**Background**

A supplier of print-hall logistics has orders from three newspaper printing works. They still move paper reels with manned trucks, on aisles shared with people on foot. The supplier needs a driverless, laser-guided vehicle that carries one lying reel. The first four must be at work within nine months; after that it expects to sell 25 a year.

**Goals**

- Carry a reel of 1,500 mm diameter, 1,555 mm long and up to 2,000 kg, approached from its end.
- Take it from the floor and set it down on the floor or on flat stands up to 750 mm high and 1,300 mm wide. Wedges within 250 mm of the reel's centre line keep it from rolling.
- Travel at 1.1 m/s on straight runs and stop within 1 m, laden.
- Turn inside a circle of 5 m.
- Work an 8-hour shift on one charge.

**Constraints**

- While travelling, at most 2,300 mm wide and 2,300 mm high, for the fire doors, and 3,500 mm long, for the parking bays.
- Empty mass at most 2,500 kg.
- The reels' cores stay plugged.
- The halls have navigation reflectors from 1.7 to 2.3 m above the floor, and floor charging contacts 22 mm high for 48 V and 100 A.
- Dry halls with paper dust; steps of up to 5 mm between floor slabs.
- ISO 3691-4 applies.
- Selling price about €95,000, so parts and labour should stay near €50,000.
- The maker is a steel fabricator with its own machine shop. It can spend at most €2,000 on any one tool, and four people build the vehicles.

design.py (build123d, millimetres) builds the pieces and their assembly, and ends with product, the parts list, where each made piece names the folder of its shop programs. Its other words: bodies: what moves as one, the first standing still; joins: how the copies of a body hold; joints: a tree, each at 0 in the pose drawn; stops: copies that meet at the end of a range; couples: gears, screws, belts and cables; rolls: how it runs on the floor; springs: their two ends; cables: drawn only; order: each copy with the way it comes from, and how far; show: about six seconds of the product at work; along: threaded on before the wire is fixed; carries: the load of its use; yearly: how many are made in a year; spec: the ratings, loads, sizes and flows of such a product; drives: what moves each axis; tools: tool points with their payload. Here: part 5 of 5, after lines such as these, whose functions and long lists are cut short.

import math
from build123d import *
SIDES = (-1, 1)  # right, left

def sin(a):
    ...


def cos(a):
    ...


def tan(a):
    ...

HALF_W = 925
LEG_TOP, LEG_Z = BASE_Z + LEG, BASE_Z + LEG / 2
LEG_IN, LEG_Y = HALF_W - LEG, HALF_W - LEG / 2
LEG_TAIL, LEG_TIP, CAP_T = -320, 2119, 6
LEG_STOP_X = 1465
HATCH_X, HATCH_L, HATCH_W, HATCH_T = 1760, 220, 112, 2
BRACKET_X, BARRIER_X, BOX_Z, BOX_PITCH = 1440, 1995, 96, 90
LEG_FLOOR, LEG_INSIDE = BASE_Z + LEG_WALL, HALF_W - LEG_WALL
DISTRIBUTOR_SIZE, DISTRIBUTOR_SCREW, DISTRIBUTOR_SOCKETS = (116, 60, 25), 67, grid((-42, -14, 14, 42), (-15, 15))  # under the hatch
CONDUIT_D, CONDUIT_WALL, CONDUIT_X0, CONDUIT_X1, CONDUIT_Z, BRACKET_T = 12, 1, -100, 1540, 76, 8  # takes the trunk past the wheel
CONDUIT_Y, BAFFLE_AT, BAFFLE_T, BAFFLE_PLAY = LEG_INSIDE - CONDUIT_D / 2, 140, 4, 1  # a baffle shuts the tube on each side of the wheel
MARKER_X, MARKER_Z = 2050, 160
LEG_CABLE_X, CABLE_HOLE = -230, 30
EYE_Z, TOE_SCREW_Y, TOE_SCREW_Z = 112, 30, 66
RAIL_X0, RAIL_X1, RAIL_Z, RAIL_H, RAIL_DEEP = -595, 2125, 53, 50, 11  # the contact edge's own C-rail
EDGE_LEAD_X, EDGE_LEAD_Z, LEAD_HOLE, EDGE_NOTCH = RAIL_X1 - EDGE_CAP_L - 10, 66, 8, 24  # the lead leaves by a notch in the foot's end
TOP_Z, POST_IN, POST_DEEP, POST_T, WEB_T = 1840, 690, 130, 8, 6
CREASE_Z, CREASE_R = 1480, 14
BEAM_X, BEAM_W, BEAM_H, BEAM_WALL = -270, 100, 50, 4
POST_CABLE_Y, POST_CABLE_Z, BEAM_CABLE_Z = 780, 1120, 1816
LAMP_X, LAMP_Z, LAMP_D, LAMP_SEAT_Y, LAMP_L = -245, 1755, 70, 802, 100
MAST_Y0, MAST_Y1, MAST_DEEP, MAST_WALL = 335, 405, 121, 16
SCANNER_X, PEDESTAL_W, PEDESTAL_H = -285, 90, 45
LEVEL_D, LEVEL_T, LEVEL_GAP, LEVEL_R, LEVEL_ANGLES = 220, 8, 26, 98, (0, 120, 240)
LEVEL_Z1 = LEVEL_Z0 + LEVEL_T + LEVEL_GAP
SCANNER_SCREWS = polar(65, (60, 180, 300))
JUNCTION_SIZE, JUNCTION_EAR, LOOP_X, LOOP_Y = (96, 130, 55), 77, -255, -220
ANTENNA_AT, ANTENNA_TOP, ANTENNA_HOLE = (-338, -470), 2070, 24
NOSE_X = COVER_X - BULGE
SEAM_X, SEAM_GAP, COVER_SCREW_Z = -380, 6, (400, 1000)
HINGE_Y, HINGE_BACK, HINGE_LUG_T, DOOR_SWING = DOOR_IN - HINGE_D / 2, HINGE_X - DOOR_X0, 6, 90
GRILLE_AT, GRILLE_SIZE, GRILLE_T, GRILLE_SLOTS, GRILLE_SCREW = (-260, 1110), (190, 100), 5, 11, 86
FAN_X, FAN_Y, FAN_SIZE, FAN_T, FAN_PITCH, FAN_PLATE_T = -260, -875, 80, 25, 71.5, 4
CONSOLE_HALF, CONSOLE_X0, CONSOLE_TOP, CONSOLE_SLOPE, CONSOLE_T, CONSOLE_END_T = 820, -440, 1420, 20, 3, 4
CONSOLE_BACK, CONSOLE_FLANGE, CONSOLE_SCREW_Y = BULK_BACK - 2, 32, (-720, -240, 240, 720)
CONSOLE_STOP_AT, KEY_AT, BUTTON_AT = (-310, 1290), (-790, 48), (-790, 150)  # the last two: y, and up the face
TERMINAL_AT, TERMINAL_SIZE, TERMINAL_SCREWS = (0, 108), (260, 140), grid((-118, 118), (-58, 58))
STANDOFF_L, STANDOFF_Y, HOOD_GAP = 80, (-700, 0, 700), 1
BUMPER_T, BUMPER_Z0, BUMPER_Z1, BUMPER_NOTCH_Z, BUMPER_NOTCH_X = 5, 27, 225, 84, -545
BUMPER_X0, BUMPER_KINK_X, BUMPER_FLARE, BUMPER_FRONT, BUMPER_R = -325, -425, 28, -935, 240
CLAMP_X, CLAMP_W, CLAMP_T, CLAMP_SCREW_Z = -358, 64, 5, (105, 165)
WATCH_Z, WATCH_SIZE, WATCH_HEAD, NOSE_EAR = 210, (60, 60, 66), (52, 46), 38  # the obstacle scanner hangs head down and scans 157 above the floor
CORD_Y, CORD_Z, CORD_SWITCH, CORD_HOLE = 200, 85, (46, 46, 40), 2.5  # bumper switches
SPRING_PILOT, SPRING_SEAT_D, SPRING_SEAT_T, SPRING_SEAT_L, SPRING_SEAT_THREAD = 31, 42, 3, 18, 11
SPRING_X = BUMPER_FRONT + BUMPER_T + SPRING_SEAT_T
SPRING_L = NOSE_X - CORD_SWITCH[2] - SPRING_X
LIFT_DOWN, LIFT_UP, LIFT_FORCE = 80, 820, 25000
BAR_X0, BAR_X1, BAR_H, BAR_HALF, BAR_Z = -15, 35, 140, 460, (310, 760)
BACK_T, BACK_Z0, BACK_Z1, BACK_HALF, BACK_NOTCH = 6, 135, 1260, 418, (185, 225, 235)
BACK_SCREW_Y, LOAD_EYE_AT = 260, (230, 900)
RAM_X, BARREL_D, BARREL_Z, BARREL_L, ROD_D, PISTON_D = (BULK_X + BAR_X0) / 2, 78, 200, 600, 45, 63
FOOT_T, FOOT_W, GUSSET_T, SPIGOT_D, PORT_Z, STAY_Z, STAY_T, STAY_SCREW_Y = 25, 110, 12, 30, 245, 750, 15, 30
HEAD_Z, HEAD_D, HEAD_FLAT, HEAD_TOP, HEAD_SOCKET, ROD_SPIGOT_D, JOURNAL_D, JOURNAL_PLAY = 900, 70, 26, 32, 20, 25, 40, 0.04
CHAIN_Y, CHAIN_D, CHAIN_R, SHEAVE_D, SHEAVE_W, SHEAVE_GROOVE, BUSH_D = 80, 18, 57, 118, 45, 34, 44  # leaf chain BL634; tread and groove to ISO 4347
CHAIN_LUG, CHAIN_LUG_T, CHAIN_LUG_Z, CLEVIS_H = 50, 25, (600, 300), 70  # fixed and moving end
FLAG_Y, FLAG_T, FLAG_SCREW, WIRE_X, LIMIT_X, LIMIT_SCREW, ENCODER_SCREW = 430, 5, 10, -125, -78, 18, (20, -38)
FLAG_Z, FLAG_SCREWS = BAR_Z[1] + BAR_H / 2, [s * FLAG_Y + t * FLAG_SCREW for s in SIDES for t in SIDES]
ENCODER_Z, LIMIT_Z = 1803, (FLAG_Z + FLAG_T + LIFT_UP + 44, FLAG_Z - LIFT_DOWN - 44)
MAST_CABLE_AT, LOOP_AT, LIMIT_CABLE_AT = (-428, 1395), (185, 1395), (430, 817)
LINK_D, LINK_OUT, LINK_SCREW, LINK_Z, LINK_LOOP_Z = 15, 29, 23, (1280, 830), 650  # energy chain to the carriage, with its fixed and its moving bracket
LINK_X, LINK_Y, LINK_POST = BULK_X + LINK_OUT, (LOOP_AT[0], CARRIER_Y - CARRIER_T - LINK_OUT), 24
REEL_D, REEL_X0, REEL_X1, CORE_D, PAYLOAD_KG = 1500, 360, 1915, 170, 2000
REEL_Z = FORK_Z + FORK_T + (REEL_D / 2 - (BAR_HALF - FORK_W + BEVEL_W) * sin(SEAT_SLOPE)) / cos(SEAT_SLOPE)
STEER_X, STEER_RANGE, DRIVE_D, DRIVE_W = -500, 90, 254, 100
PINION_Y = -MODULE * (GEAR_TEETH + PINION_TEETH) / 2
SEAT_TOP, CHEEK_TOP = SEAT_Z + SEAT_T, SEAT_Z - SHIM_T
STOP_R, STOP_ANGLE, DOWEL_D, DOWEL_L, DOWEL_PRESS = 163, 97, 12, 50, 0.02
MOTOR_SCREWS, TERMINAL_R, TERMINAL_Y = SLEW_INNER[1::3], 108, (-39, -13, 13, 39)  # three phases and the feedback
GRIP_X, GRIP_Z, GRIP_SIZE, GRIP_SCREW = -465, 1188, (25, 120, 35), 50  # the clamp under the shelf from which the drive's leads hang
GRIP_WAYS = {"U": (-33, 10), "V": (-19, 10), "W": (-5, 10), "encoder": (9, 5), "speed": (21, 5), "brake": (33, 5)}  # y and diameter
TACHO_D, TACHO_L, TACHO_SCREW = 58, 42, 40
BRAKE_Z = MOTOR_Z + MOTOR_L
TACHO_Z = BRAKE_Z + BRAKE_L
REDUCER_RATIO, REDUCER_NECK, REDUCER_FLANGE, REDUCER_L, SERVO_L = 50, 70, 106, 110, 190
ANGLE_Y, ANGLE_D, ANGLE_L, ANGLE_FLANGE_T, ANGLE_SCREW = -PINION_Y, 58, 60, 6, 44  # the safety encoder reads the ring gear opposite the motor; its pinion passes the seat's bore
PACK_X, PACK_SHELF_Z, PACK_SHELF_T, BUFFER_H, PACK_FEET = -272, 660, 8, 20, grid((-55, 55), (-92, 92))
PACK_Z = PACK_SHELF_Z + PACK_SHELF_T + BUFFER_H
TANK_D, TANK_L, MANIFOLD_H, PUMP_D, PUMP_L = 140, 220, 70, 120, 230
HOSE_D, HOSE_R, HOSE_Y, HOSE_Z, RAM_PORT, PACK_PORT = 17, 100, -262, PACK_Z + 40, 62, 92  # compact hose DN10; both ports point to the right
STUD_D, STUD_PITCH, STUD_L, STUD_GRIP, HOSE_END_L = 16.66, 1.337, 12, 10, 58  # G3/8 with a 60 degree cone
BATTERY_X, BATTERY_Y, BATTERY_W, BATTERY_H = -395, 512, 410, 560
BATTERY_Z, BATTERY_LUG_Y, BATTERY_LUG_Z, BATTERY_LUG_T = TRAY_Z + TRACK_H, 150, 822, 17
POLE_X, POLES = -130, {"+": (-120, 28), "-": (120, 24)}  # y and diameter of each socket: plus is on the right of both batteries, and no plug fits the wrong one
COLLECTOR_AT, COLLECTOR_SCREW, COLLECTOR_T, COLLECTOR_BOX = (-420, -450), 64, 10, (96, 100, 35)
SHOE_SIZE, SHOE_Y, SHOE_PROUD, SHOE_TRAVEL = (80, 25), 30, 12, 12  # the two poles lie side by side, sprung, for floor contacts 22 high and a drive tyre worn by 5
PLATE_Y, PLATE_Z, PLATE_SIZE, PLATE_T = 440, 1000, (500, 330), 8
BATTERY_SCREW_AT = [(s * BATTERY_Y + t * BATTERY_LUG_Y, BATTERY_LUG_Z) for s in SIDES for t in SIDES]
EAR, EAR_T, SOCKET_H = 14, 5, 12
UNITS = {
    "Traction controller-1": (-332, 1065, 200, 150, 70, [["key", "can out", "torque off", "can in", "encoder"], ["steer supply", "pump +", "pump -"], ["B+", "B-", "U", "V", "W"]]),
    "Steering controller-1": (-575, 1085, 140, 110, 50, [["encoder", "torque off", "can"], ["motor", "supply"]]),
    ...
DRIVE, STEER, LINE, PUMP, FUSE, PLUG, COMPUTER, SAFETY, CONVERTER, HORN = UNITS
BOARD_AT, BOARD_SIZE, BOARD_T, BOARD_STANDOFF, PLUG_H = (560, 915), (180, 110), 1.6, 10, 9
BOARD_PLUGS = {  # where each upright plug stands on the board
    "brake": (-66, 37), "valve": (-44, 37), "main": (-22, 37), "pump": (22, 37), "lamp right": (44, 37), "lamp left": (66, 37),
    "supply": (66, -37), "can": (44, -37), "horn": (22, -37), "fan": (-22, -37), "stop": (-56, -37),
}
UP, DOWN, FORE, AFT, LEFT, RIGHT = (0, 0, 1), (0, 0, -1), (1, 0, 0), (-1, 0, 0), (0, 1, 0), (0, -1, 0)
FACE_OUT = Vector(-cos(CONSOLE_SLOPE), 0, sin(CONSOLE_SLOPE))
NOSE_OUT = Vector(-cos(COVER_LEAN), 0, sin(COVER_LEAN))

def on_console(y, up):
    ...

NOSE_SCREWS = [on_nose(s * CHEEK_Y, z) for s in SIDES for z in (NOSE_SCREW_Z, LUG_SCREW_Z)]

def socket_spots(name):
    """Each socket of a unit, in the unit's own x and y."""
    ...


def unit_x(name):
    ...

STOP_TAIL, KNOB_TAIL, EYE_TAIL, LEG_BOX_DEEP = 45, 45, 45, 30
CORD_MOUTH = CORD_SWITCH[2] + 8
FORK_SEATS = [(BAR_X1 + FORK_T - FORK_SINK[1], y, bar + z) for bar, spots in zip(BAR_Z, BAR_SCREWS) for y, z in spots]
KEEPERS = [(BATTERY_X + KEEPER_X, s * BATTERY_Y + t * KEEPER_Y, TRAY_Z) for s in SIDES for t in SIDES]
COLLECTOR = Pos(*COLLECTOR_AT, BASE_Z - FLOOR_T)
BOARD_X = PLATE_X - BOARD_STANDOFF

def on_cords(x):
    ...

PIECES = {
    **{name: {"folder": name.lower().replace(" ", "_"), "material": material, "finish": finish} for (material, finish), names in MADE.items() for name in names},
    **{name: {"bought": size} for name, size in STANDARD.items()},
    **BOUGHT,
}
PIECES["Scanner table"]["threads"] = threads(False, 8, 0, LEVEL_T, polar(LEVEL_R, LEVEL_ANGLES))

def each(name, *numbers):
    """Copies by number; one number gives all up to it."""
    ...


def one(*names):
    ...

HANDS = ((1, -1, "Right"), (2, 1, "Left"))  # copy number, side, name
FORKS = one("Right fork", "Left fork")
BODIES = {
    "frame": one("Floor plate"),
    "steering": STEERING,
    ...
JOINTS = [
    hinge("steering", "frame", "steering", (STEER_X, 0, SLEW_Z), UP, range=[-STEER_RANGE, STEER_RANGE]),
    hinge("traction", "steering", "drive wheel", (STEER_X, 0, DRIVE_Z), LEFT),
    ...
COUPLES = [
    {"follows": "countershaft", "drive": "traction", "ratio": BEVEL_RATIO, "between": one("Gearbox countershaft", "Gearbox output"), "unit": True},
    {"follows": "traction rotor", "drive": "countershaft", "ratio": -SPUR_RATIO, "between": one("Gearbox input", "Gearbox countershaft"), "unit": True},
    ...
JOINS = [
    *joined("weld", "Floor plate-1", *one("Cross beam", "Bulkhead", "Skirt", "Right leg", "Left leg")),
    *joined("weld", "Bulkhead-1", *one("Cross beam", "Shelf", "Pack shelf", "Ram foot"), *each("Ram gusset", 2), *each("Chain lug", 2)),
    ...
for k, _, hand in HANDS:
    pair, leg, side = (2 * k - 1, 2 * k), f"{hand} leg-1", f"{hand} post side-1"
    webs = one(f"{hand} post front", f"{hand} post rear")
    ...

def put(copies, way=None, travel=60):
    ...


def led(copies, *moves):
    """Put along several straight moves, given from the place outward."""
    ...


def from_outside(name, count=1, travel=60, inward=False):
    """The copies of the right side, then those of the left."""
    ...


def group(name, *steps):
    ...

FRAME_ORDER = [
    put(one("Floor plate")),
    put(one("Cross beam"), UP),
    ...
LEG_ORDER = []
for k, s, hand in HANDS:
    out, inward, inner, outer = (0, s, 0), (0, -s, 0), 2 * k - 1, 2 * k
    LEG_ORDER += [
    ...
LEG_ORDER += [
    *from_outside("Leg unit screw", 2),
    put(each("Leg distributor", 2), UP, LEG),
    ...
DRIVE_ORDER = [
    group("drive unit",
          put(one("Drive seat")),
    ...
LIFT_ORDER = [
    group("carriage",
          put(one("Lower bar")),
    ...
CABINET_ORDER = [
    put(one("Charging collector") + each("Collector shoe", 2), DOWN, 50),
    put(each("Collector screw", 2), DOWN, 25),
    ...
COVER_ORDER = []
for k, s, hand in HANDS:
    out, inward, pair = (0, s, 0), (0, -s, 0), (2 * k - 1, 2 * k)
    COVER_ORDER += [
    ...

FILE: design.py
COVER_ORDER += [
    put(one("Deck"), UP, 80),
    group("console", put(one("Console")), *from_outside("Console end"), *from_outside("Console plug screw"),
          *[put([f"Console stop body-{k}", f"Console stop head-{k}"], (0, s, 0)) for k, s, _ in HANDS],
          put(one("Key switch", "Start button", "Terminal"), FACE_OUT), put(each("Panel nut", 2), -FACE_OUT), put(each("Terminal screw", len(TERMINAL_SCREWS)), FACE_OUT),
          put(each("Terminal nut", len(TERMINAL_SCREWS)), -FACE_OUT), *from_outside("Console stop nut", inward=True),
          put(each("Hood standoff", len(STANDOFF_Y)), UP), put(each("Standoff nut", len(STANDOFF_Y)), DOWN),
          put(one("Hood"), UP, 100), put(each("Hood washer", len(STANDOFF_Y)) + one("Antenna"), UP, 100), put(each("Hood screw", len(STANDOFF_Y)), UP), put(one("Antenna nut"), DOWN)),
    put(["@console"], AFT, 300),
    put(each("Console screw", len(CONSOLE_SCREW_Y)), UP),
    *from_outside("Beacon"),
    put(one("Beam grommet"), DOWN, 20),
    put(one("Table grommet"), UP, 20),
    put(one("Scanner box"), DOWN),
    put(each("Scanner box screw", 2), DOWN),
    put(each("Levelling stud", len(LEVEL_ANGLES)), UP),
    put(each("Stud lock nut", len(LEVEL_ANGLES)), UP),
    put(each("Levelling nut", len(LEVEL_ANGLES)), UP),
    group("scanner", put(one("Navigation scanner")), put(one("Levelling plate"), DOWN), put(each("Scanner screw", len(SCANNER_SCREWS)), DOWN)),
    put(["@scanner"], UP),
    put(each("Levelling lock nut", len(LEVEL_ANGLES)), UP),
    put(each("Battery", 2), AFT, 800),
    put(each("Battery screw", len(BATTERY_SCREW_AT)), AFT, 600),
    led(each("Keeper post", len(KEEPERS)), (0, 0, 100), (-200, 0, 0)),
    led(each("Battery keeper", len(KEEPERS)), (0, 0, 100), (-200, 0, 0)),
    put(each("Bumper spring", 2), AFT),
    put(each("Spring seat", 2), AFT),
    put(one("Bumper"), AFT, 500),
    put(each("Bumper washer", 2), AFT),
    put(each("Bumper screw", 2), AFT),
    *from_outside("Bumper clamp"),
    *from_outside("Clamp screw", len(CLAMP_SCREW_Z)),
    put(one("Front cover"), AFT, 600),
    put(each("Nose screw", len(NOSE_SCREWS)), NOSE_OUT),
    *from_outside("Cover screw", len(COVER_SCREW_Z)),
    put(FORKS, FORE),
    put(each("Fork screw", len(FORK_SEATS)), FORE, 110),  # class 10.9, 280 N m
    put(one("Paper reel", "Reel core"), UP, 300),
]


def cable(d, *way, finish="black rubber"):
    """A cable along corners, each rounded to 3.7 diameters or to a radius that stands before it; a body's name stands before the corners that it carries."""
    body, radius, corners = "frame", 3.7 * d, []
    for step in way:
        if isinstance(step, str):
            body = step
        elif isinstance(step, (int, float)):
            radius = step
        else:
            corners.append((body, Vector(step), radius))
    runs = [(b[1] - a[1]).normalized() for a, b in zip(corners, corners[1:])]
    through = [(*corners[0][:2], runs[0])]
    for (body, corner, radius), run_in, run_out in zip(corners[1:], runs, runs[1:]):
        half = run_in.get_angle(run_out) / 2
        cut = radius * tan(half)
        if (corner - run_in * cut - through[-1][1]).dot(run_in) > 1:
            through.append((body, corner - run_in * cut, run_in))
        if half > 25:
            through.append((body, corner + (run_out - run_in).normalized() * radius * (1 / cos(half) - 1), (run_in + run_out).normalized()))
        through.append((body, corner + run_out * cut, run_out))
    through.append((*corners[-1][:2], runs[-1]))
    return {"d": d, "finish": finish, "through": [[body, [round(v, 1) for v in point], [round(v, 3) for v in run]] for body, point, run in through]}


def port(unit, name, x):
    """A socket's mouth on a unit, and the first corner, at x."""
    y, z, _, _, deep, _ = UNITS[unit]
    u, v = socket_spots(unit)[name]
    return [(unit_x(unit) - deep - SOCKET_H, y - u, z + v), (x, y - u, z + v)]


def plug(name, x):
    y, z = BOARD_AT[0] - BOARD_PLUGS[name][0], BOARD_AT[1] + BOARD_PLUGS[name][1]
    return [(BOARD_X - BOARD_T - PLUG_H, y, z), (x, y, z)]


def risen(start, z):
    """On from the last corner, straight up or down to a height."""
    return [*start, (*start[-1][:2], z)]


def link(d, start, end, *between, finish="black rubber"):
    return cable(d, *start, *between, *end[::-1], finish=finish)


def pole(side, sign, z):
    """From a socket of the right or the left battery up to a height."""
    return risen([(BATTERY_X + POLE_X, side * BATTERY_Y + POLES[sign][0], BATTERY_Z + BATTERY_H + SOCKET_H)], z)


def charging_lead(sign, side, x, z, finish="black rubber"):
    """From one shoe's terminal under the right battery's tray, and up beside it to the fuse box."""
    terminal, end, beside = (COLLECTOR * Pos(0, side * SHOE_Y, COLLECTOR_BOX[2] + SOCKET_H)).position, port(FUSE, f"charge {sign}", x), -752
    return link(POWER, risen([tuple(terminal)], z), end, (x, beside, z), (x, beside, end[-1][2]), finish=finish)


def from_the_drive(way, start, end, finish="black rubber"):
    """It hangs free from the clamp under the shelf to its socket on the steering body; the phases have 0.6 m for 90 degrees of twist."""
    y, d = GRIP_WAYS[way]
    lead = cable(d, (GRIP_X - GRIP_SIZE[0] / 2, y, GRIP_Z), (end[-1][0], y, GRIP_Z), *end[::-1], finish=finish)
    return {**lead, "through": [["steering", list(start), list(UP)], *lead["through"]]}


def hanging_loop():
    """The energy chain's way from its fixed to its moving bracket; its bight rises half as far as the carriage, as the ram does."""
    (fixed, moving), radius = LINK_Y, (LINK_Y[1] - LINK_Y[0]) / 2
    return ["ram", radius, (LINK_X, fixed, LINK_LOOP_Z), (LINK_X, moving, LINK_LOOP_Z), "carriage"]


def to_console(start, z, *end):
    """Up through the shelf's slot and across the console."""
    x = start[-1][0]
    return cable(SIGNAL, *risen(start, z), (x, end[0][1], z), *end)


def panel_lead(unit, name, spot, tail, *under_the_shelf):
    mouth = on_console(*spot) - FACE_OUT * tail
    corner = mouth - FACE_OUT * 32
    return to_console(port(unit, name, corner.X) + [(corner.X, y, z) for y, z in under_the_shelf], corner.Z, tuple(mouth))


def up_the_post(side, y, *end):
    return [(-55, side * y, POST_CABLE_Z), (-55, side * (POST_IN + 45), CREASE_Z + 10), *end]


def from_the_nose(name, y, z, rise_y, x):
    inside, flank = NOSE_X + 32, STEER_X - 60
    return link(SIGNAL, [(NOSE_X, y, z), (inside, y, z), *([(inside, rise_y, z)] if rise_y != y else []), (inside, rise_y, SEAT_TOP + 50), (flank, rise_y, SEAT_TOP + 50), (flank, rise_y, PLATE_Z + rise_y / 2)], port(SAFETY, name, x))


def leg_leads(side):
    """The trunk passes the wheel in the conduit; the distributor feeds the stop button, contact edge, lamp, toe, barrier and tip sensor."""
    def lead(d, n, z, *way):
        x, y = HATCH_X + DISTRIBUTOR_SOCKETS[n][0], LEG_Y + DISTRIBUTOR_SOCKETS[n][1]
        return d, *[(px, side * py, pz) for px, py, pz in ((x, y, LEG_FLOOR + DISTRIBUTOR_SIZE[2] + SOCKET_H), (x, y, z), *way)]

    barrier, tip = LEG_INSIDE - LEG_BOX_DEEP - SOCKET_H, LEG_TIP + CAP_T
    trunk = lead(8, 1, 135, (CONDUIT_X1 + 100, LEG_Y + 15, 135), (CONDUIT_X1 + 30, CONDUIT_Y, CONDUIT_Z), (CONDUIT_X0 - 30, CONDUIT_Y, CONDUIT_Z), (LEG_CABLE_X, LEG_Y, BOX_Z), (LEG_CABLE_X, LEG_Y, PLATE_Z), (-372, 820, TRUNK_Z))
    return [
        cable(*trunk, *risen(port(SAFETY, "leg right" if side < 0 else "leg left", -372), TRUNK_Z)[::-1]),
        cable(*lead(SIGNAL, 0, 120, (LEG_STOP_X, LEG_Y, 120), (LEG_STOP_X, LEG_Y, LEG_TOP - STOP_TAIL))),
        cable(*lead(SIGNAL, 7, 115, (HATCH_X + 110, LEG_Y + 15, 115), (HATCH_X + 110, LEG_Y + 15, EDGE_LEAD_Z), (EDGE_LEAD_X, LEG_Y + 15, EDGE_LEAD_Z), (EDGE_LEAD_X, HALF_W + RAIL_DEEP, EDGE_LEAD_Z))),
        cable(*lead(SIGNAL, 3, MARKER_Z, (MARKER_X, LEG_Y + 15, MARKER_Z), (MARKER_X, HALF_W - 14, MARKER_Z))),
        cable(*lead(SIGNAL, 4, 120, (HATCH_X + 90, LEG_Y - 45, 110), (BARRIER_X - 35, LEG_Y - 45, TOE_SCREW_Z), (tip - 55, LEG_Y, TOE_SCREW_Z), (tip, LEG_Y, TOE_SCREW_Z))),
        cable(*lead(SIGNAL, 5, 145, (BARRIER_X, barrier - 25, BOX_Z - 6), (BARRIER_X, barrier, BOX_Z - 6))),
        cable(*lead(SIGNAL, 6, 118, (tip - EYE_TAIL - 40, LEG_Y, EYE_Z), (tip - EYE_TAIL, LEG_Y, EYE_Z))),
    ]


def lift_chain(side):  # a leaf chain BL634, 75 kN, drawn as a round strand
    y, back, front = side * CHAIN_Y, RAM_X - CHAIN_R, RAM_X + CHAIN_R
    fixed, moving = (z + CHAIN_LUG_T + CLEVIS_H for z in CHAIN_LUG_Z)
    return {"d": CHAIN_D, "finish": "blackened steel", "through": [["frame", [back, y, fixed], list(UP)],
            *[["ram", [RAM_X + CHAIN_R * cos(a), y, HEAD_Z + CHAIN_R * sin(a)], [sin(a), 0, -cos(a)]] for a in range(180, -1, -45)], ["carriage", [front, y, moving], list(DOWN)]]}


POWER, SIGNAL, RED, ORANGE, TRUNK_Z = 11, 5, "red rubber", "orange rubber", 1180  # 35 mm2 cores and M12 leads
PUMP_STUD_Z, TERMINAL_Z, MAST_OUTSIDE = PACK_Z + MANIFOLD_H + PUMP_L + SOCKET_H, BRAKE_Z - 50 + SOCKET_H, MAST_Y1 + 30 + SOCKET_H
SERVO_TOP, BOX_SOCKET = SEAT_TOP + REDUCER_L + SERVO_L + SOCKET_H, (BEAM_X + 25, JUNCTION_SIZE[1] / 2 + SOCKET_H, TOP_Z - BEAM_H - 34)
# Leads are drawn from socket to socket, without their plugs, lugs and ties
CABLES = [
    link(POWER, pole(-1, "+", 898), port(PLUG, "battery +", BATTERY_X + POLE_X), finish=RED),
    link(POWER, pole(-1, "-", 864), pole(1, "+", 864), (-412, -200, 864), (-412, 200, 864)),  # the series link
    link(POWER, pole(1, "-", 898), port(PLUG, "battery -", -412), (-412, 480, 898)),
    link(POWER, port(PLUG, "+", -322), port(FUSE, "in", -322), finish=RED),
    link(POWER, port(PLUG, "-", -296), port(FUSE, "minus in", -296)),
    link(POWER, port(FUSE, "out", -312), port(LINE, "in", -312), finish=RED),
    link(POWER, port(LINE, "out", -312), port(DRIVE, "B+", -312), finish=RED),
    link(POWER, port(FUSE, "minus out", -342), port(DRIVE, "B-", -342)),
    link(POWER, port(DRIVE, "pump +", -362), port(PUMP, "in", -362), finish=RED),
    link(POWER, port(PUMP, "out", -312), risen([(PACK_X, -28, PUMP_STUD_Z)], PUMP_STUD_Z + 55), (-312, -150, 935), (-312, -150, PUMP_STUD_Z + 55), finish=RED),
    link(POWER, port(DRIVE, "pump -", -322), risen([(PACK_X, 28, PUMP_STUD_Z)], PUMP_STUD_Z + 100)),
    charging_lead("+", -1, -350, 135, RED),
    charging_lead("-", 1, -372, 165),
    link(8, port(DRIVE, "steer supply", -302), port(STEER, "supply", -302)),
    link(7, port(FUSE, "tap", -398), port(CONVERTER, "in", -398)),
    link(SIGNAL, port(FUSE, "logic", -322), port(DRIVE, "key", -322)),
    *[from_the_drive(phase, (STEER_X - TERMINAL_R, y, TERMINAL_Z), port(DRIVE, phase, x), ORANGE) for phase, y, x in zip("UVW", TERMINAL_Y, (-410, -396, -382))],
    from_the_drive("encoder", (STEER_X - TERMINAL_R, TERMINAL_Y[3], TERMINAL_Z), port(DRIVE, "encoder", -340)),
    from_the_drive("speed", (STEER_X, 0, TACHO_Z + TACHO_L + SOCKET_H), port(SAFETY, "speed", -302)),
    from_the_drive("brake", (STEER_X, -52, TACHO_Z + SOCKET_H), plug("brake", -404)),
    link(9, risen([(STEER_X - 58, PINION_Y, SERVO_TOP - 30)], 1058), port(STEER, "motor", -370), finish=ORANGE),
    link(6, risen([(STEER_X, PINION_Y, SERVO_TOP)], 1112), port(STEER, "encoder", -350)),
    link(SIGNAL, risen([(STEER_X - STOP_R, 0, SEAT_TOP + 5 + SOCKET_H)], SEAT_TOP + 50), port(SAFETY, "centre", -314), (STEER_X - 60, 165, SEAT_TOP + 50), (STEER_X - 60, 165, PLATE_Z + 60)),
    link(6, risen([(STEER_X, ANGLE_Y, SEAT_TOP + ANGLE_L + SOCKET_H)], PLATE_Z + 35), port(SAFETY, "angle", -332)),
    from_the_nose("watch", 0, WATCH_Z, 182, -380),

    from_the_nose("bumper right", -CORD_Y, CORD_Z, 240, -390),
    from_the_nose("bumper left", CORD_Y, CORD_Z, CORD_Y, -400),
    link(SIGNAL, port(SAFETY, "traction off", -384), port(DRIVE, "torque off", -356), (-384, 200, 1130), (-356, -200, 1130)),
    link(SIGNAL, port(SAFETY, "steering off", -376), port(STEER, "torque off", -310), (-376, 420, 1146), (-362, -200, 1146)),
    link(SIGNAL, port(SAFETY, "line mirror", -344), port(LINE, "mirror", -344)),
    link(SIGNAL, port(SAFETY, "pump mirror", -344), port(PUMP, "mirror", -370), (-344, 420, 960), (-370, -150, 960)),
    link(SIGNAL, risen([(PACK_X, 98, PACK_Z + 54 + SOCKET_H)], 845), risen(plug("valve", -300), 845)),
    link(SIGNAL, port(LINE, "coil", -404), plug("main", -404)),
    link(SIGNAL, port(PUMP, "coil", -350), plug("pump", -350)),
    link(SIGNAL, plug("horn", -256), port(HORN, "lead", -256)),
    link(SIGNAL, plug("fan", -392), [(FAN_X - FAN_SIZE / 2, FAN_Y - 15, GRILLE_AT[1]), (FAN_X - FAN_SIZE, FAN_Y - 15, GRILLE_AT[1])], (-392, -820, 850)),
    link(SIGNAL, port(COMPUTER, "can", -362), port(DRIVE, "can in", -362)),
    link(SIGNAL, port(DRIVE, "can out", -290), port(STEER, "can", -290), (-290, -480, 1150)),
    link(SIGNAL, port(COMPUTER, "board", -300), plug("can", -300)),
    link(SIGNAL, port(COMPUTER, "safety", -290), port(SAFETY, "computer", -290), (-290, 420, 1000)),
    link(SIGNAL, port(SAFETY, "board", -290), plug("stop", -290)),
    link(SIGNAL, port(CONVERTER, "computer", -282), port(COMPUTER, "supply", -282)),
    link(SIGNAL, port(CONVERTER, "safety", -310), port(SAFETY, "supply", -310)),
    link(6, port(CONVERTER, "board", -270), plug("supply", -270)),
    panel_lead(COMPUTER, "terminal", TERMINAL_AT, 35 + SOCKET_H),
    panel_lead(COMPUTER, "button", BUTTON_AT, KNOB_TAIL),
    panel_lead(FUSE, "key", KEY_AT, KNOB_TAIL, (-645, 1164), (228, 1164)),
    to_console(port(COMPUTER, "antenna", ANTENNA_AT[0]), CONSOLE_TOP - 42, (*ANTENNA_AT, CONSOLE_TOP - 14)),
    *[cable(SIGNAL, *risen(port(SAFETY, f"stop {hand.lower()}", CONSOLE_STOP_AT[0]), CONSOLE_STOP_AT[1]), (CONSOLE_STOP_AT[0], s * (CONSOLE_HALF - STOP_TAIL), CONSOLE_STOP_AT[1])) for _, s, hand in HANDS],
    to_console(port(COMPUTER, "height", -300), MAST_CABLE_AT[1], (WIRE_X - 21, -MAST_Y1 - 19, MAST_CABLE_AT[1]), (WIRE_X - 21, -MAST_Y1 - 19, ENCODER_Z - 30)),
    to_console(port(COMPUTER, "upper limit", -306), MAST_CABLE_AT[1], (-150, MAST_CABLE_AT[0] - 5, MAST_CABLE_AT[1]), (-150, MAST_CABLE_AT[0] - 5, LIMIT_Z[0]), (-150, -MAST_OUTSIDE - 26, LIMIT_Z[0]),
               (LIMIT_X, -MAST_OUTSIDE - 26, LIMIT_Z[0]), (LIMIT_X, -MAST_OUTSIDE, LIMIT_Z[0])),
    cable(SIGNAL, *port(COMPUTER, "lower limit", -320), (-320, *LIMIT_CABLE_AT), (-150, *LIMIT_CABLE_AT), (-150, LIMIT_CABLE_AT[0], LIMIT_Z[1]), (-150, MAST_OUTSIDE + 26, LIMIT_Z[1]),
          (LIMIT_X, MAST_OUTSIDE + 26, LIMIT_Z[1]), (LIMIT_X, MAST_OUTSIDE, LIMIT_Z[1])),
    to_console(port(COMPUTER, "load", -293), LOOP_AT[1], (-120, *LOOP_AT), (-120, LOOP_AT[0], LOOP_AT[1] - 40), (LINK_X, LINK_Y[0], LINK_Z[0] + 35), *hanging_loop(), 4 * SIGNAL,
               (LINK_X, LINK_Y[1], LOAD_EYE_AT[1]), (-60, *LOAD_EYE_AT), (BAR_X1 + BACK_T - EYE_TAIL, *LOAD_EYE_AT)),
    cable(LINK_D, (LINK_X, LINK_Y[0], LINK_Z[0] - LINK_POST / 2), *hanging_loop(), (LINK_X, LINK_Y[1], LINK_Z[1] - LINK_POST / 2), finish="black plastic"),  # the energy chain round that lead, drawn as a round strand
    *[cable(SIGNAL, *risen(plug(f"lamp {hand.lower()}", x), TRUNK_Z + 14), (x, s * (POST_CABLE_Y - 5), TRUNK_Z + 14), (x, s * (POST_CABLE_Y - 5), POST_CABLE_Z),
            *up_the_post(s, POST_CABLE_Y - 5, (LAMP_X, s * (POST_IN + 45), LAMP_Z), (LAMP_X, s * (LAMP_SEAT_Y - 18), LAMP_Z))) for (_, s, hand), x in zip(HANDS, (-362, -322))],
    cable(7, *risen(port(COMPUTER, "scanner", -346), TRUNK_Z), (-346, POST_CABLE_Y + 5, TRUNK_Z), (-346, POST_CABLE_Y + 5, POST_CABLE_Z), (-66, POST_CABLE_Y + 5, POST_CABLE_Z), (-66, POST_IN + 35, CREASE_Z + 10),
          (LOOP_X, POST_IN + 35, BEAM_CABLE_Z), (LOOP_X, LOOP_Y, BEAM_CABLE_Z), (LOOP_X, LOOP_Y, 1700), (BEAM_X + 18, -130, 1655), (BEAM_X + 22, 40, 1655), (BOX_SOCKET[0], 120, 1700),
          (BOX_SOCKET[0], 120, BOX_SOCKET[2]), BOX_SOCKET),
    cable(7, (SCANNER_X, 0, TOP_Z - BEAM_H + SOCKET_H), (SCANNER_X, 0, LEVEL_Z1 + LEVEL_T - SOCKET_H)),
    *leg_leads(-1),
    *leg_leads(1),
    cable(HOSE_D, HOSE_R, (PACK_X, STUD_GRIP - PACK_PORT - HOSE_END_L, HOSE_Z), (PACK_X, HOSE_Y, HOSE_Z), (RAM_X + 28, HOSE_Y, HOSE_Z), (RAM_X, HOSE_Y, PORT_Z), (RAM_X, STUD_GRIP - RAM_PORT - HOSE_END_L, PORT_Z)),  # pressure hose
    *[lift_chain(s) for s in SIDES],
    cable(1, (WIRE_X, -FLAG_Y, ENCODER_Z - 45), "carriage", (WIRE_X, -FLAG_Y, FLAG_Z + FLAG_T), finish="stainless steel"),  # the encoder's draw wire
    *[cable(2, *ends, finish="stainless steel") for ends in zip(on_cords(NOSE_X - CORD_MOUTH), on_cords(BUMPER_FRONT + BUMPER_T + SPRING_SEAT_THREAD))],  # the bumper's cords
]

product = {
    "name": "Paper reel transport AGV",
    "yearly": 25,
    "pieces": PIECES,
    "bodies": BODIES,
    "joins": JOINS,
    "joints": JOINTS,
    "couples": COUPLES,
    "stops": [
        {"joint": "lift", "at": -LIFT_DOWN, "between": one("Roller carrier", "Floor plate")},
        {"joint": "lift", "at": LIFT_UP, "between": ["Roller ring-2", "Mast stop-1"]},
        *[{"joint": f"{hand.lower()} door", "at": angle, "between": [f"Door-{k}", other]} for k, _, hand in HANDS for angle, other in ((0, f"Door stop-{k}"), (DOOR_SWING, f"Hinge lug-{2 * k}"))],
        *[{"joint": f"{hand.lower()} shoe", "at": end, "between": [f"Collector shoe-{k}", "Charging collector-1"]} for k, _, hand in HANDS for end in (0, SHOE_TRAVEL)],
    ],
    "drives": [
        {"joint": "steering", "by": one("Steering stator", "Steering rotor"), "rated": 300, "peak": 600, "speed": 45},
        {"joint": "traction", "by": one("Traction stator", "Traction rotor"), "rated": 275, "peak": 550, "speed": 500, "brake": True},
        {"joint": "lift", "by": one("Ram barrel", "Ram rod"), "rated": LIFT_FORCE, "peak": 27500, "speed": 70, "brake": True},  # 175 and 190 bar; the brake is the pack's check valve
    ],
    "springs": [{"copy": f"Bumper spring-{k}", "from": ["frame", [SPRING_X + SPRING_L, s * CORD_Y, CORD_Z]], "to": ["frame", [SPRING_X, s * CORD_Y, CORD_Z]]} for k, s, _ in HANDS],
    "tools": [{"on": "Right fork-1", "at": [(REEL_X0 + REEL_X1) / 2, 0, REEL_Z], "payload_kg": PAYLOAD_KG}],
    "carries": [{"on": FORKS, "newtons": round(9.81 * PAYLOAD_KG)}],
    "rolls": {"along": list(FORE), "wheels": [["traction", "Drive tyre-1"], ["right wheel", "Load tyre-1"], ["left wheel", "Load tyre-2"]], "driven_by": "traction"},
    # 48 V rail: two 24 V 300 Ah batteries in series, battery plug (the isolator, behind the right door), 160 A fuse, line contactor; 35 mm2 cores.
    #   The plug's plus comes from the right battery's plus, the link joins that battery's minus to the left one's plus, and the left one's minus goes to the plug.
    #   Charging, 100 A: floor collector, two 35 mm2 cores, to the fuse box's 125 A fuse and its minus bar.
    #   Key switch: it holds the fuse box's relay, which feeds the 15 A tap and the traction controller's key input; with the key off nothing draws current.
    #   The key input charges both controllers' capacitors, and the line contactor is closed only when they are within 5 V of the battery.
    #   Traction motor, 65 A and 130 A peak: traction controller, 250 A, three 25 mm2 phases; its sensor bearing and temperature sensor come to the same controller.
    #   Pump motor, 70 A: pump contactor, 200 A, two 35 mm2 cores.
    #   Steering motor, 11 A and 22 A peak: steering controller, 30 A, a 4 x 2.5 mm2 cable; its absolute encoder comes to the same controller.
    # 24 V rail: isolated converter, 10 A, from the 15 A tap; it feeds the vehicle computer, the safety controller and the IO board, which CAN links with both controllers.
    #   IO board outputs, one lead each: brake 1.3 A, lowering valve 1 A, two contactor coils 0.6 A, two beacons, horn, and the fan, which blows into the cabinet.
    #   Vehicle computer inputs, one lead each: navigation scanner (by its box), antenna, terminal, start button, height encoder, two limit switches, load sensor (by the energy chain).
    #   Safety controller inputs, one lead each: two console stops, speed encoder, steering angle encoder, centre switch, obstacle scanner, two bumper switches, both contactors' mirror contacts, and a trunk
    #   from each leg's distributor with its stop button, contact edge, toe, light barrier, tip sensor and marker lamp.
    # Stop circuit: the safety controller's two channels go to the safe torque off inputs of both controllers, one lead each, and hold the board's two force-guided relays, in series.
    #   Either relay opens both contactors, applies the brake and shuts the valve; brake and contactor coils are clamped at 24 V, so that they drop at once.
    #   The relays' break contacts and the mirror contacts are read before each restart. The scanner's field reaches 1.2 m at full speed, for a stop of 0.75 m.
    #   A push on the bumper's front slackens a cord; a push on a wing bows the front out and pulls one. Either opens that cord's switch.
    # Speed monitor: the scanner sees 75 degrees to each side, between the bumper's wings; wings and flanks are guarded by contact only, and the side edges give 24 mm.
    #   So the safety controller reads the steering from its own encoder on the ring gear, checks that against the centre switch, and holds the wheel to
    #   1.1 m/s within 1.5 degrees of straight ahead, 0.5 m/s to 6 degrees, 0.3 m/s to 15, 0.15 m/s to 45 and 0.1 m/s beyond.
    #   From a contact (0.13 s, then 1.1 m/s2) the wheel runs on 700, 180, 80, 30 and 18 mm, and a flank or leg tip goes sideways by 21 mm at most.
    #   Toward the forks it allows 0.15 m/s at most, for a stop of 30 mm within the toes' 45.
    "cables": CABLES,
    "order": FRAME_ORDER + LEG_ORDER + LIFT_ORDER + DRIVE_ORDER + CABINET_ORDER + COVER_ORDER,
    "show": [
        {"move": {"lift": 60}, "seconds": 0.5},
        {"move": {"traction": -360}, "seconds": 1.5},
        {"move": {"steering": 90}, "seconds": 1},
        {"move": {"steering": 0, "lift": 780}, "seconds": 2},
        {"move": {"traction": 0}, "seconds": 1.5},
        {"move": {"lift": 0}, "seconds": 1.5},
    ],
    "spec": {"grams": 2000000, "volts": 48, "watts": 5500, "run_hours": 8,
             "work": [{"drive": "lift", "by": "fluid", "out": "lift", "travel": LIFT_DOWN + LIFT_UP, "rated": LIFT_FORCE}]},
}
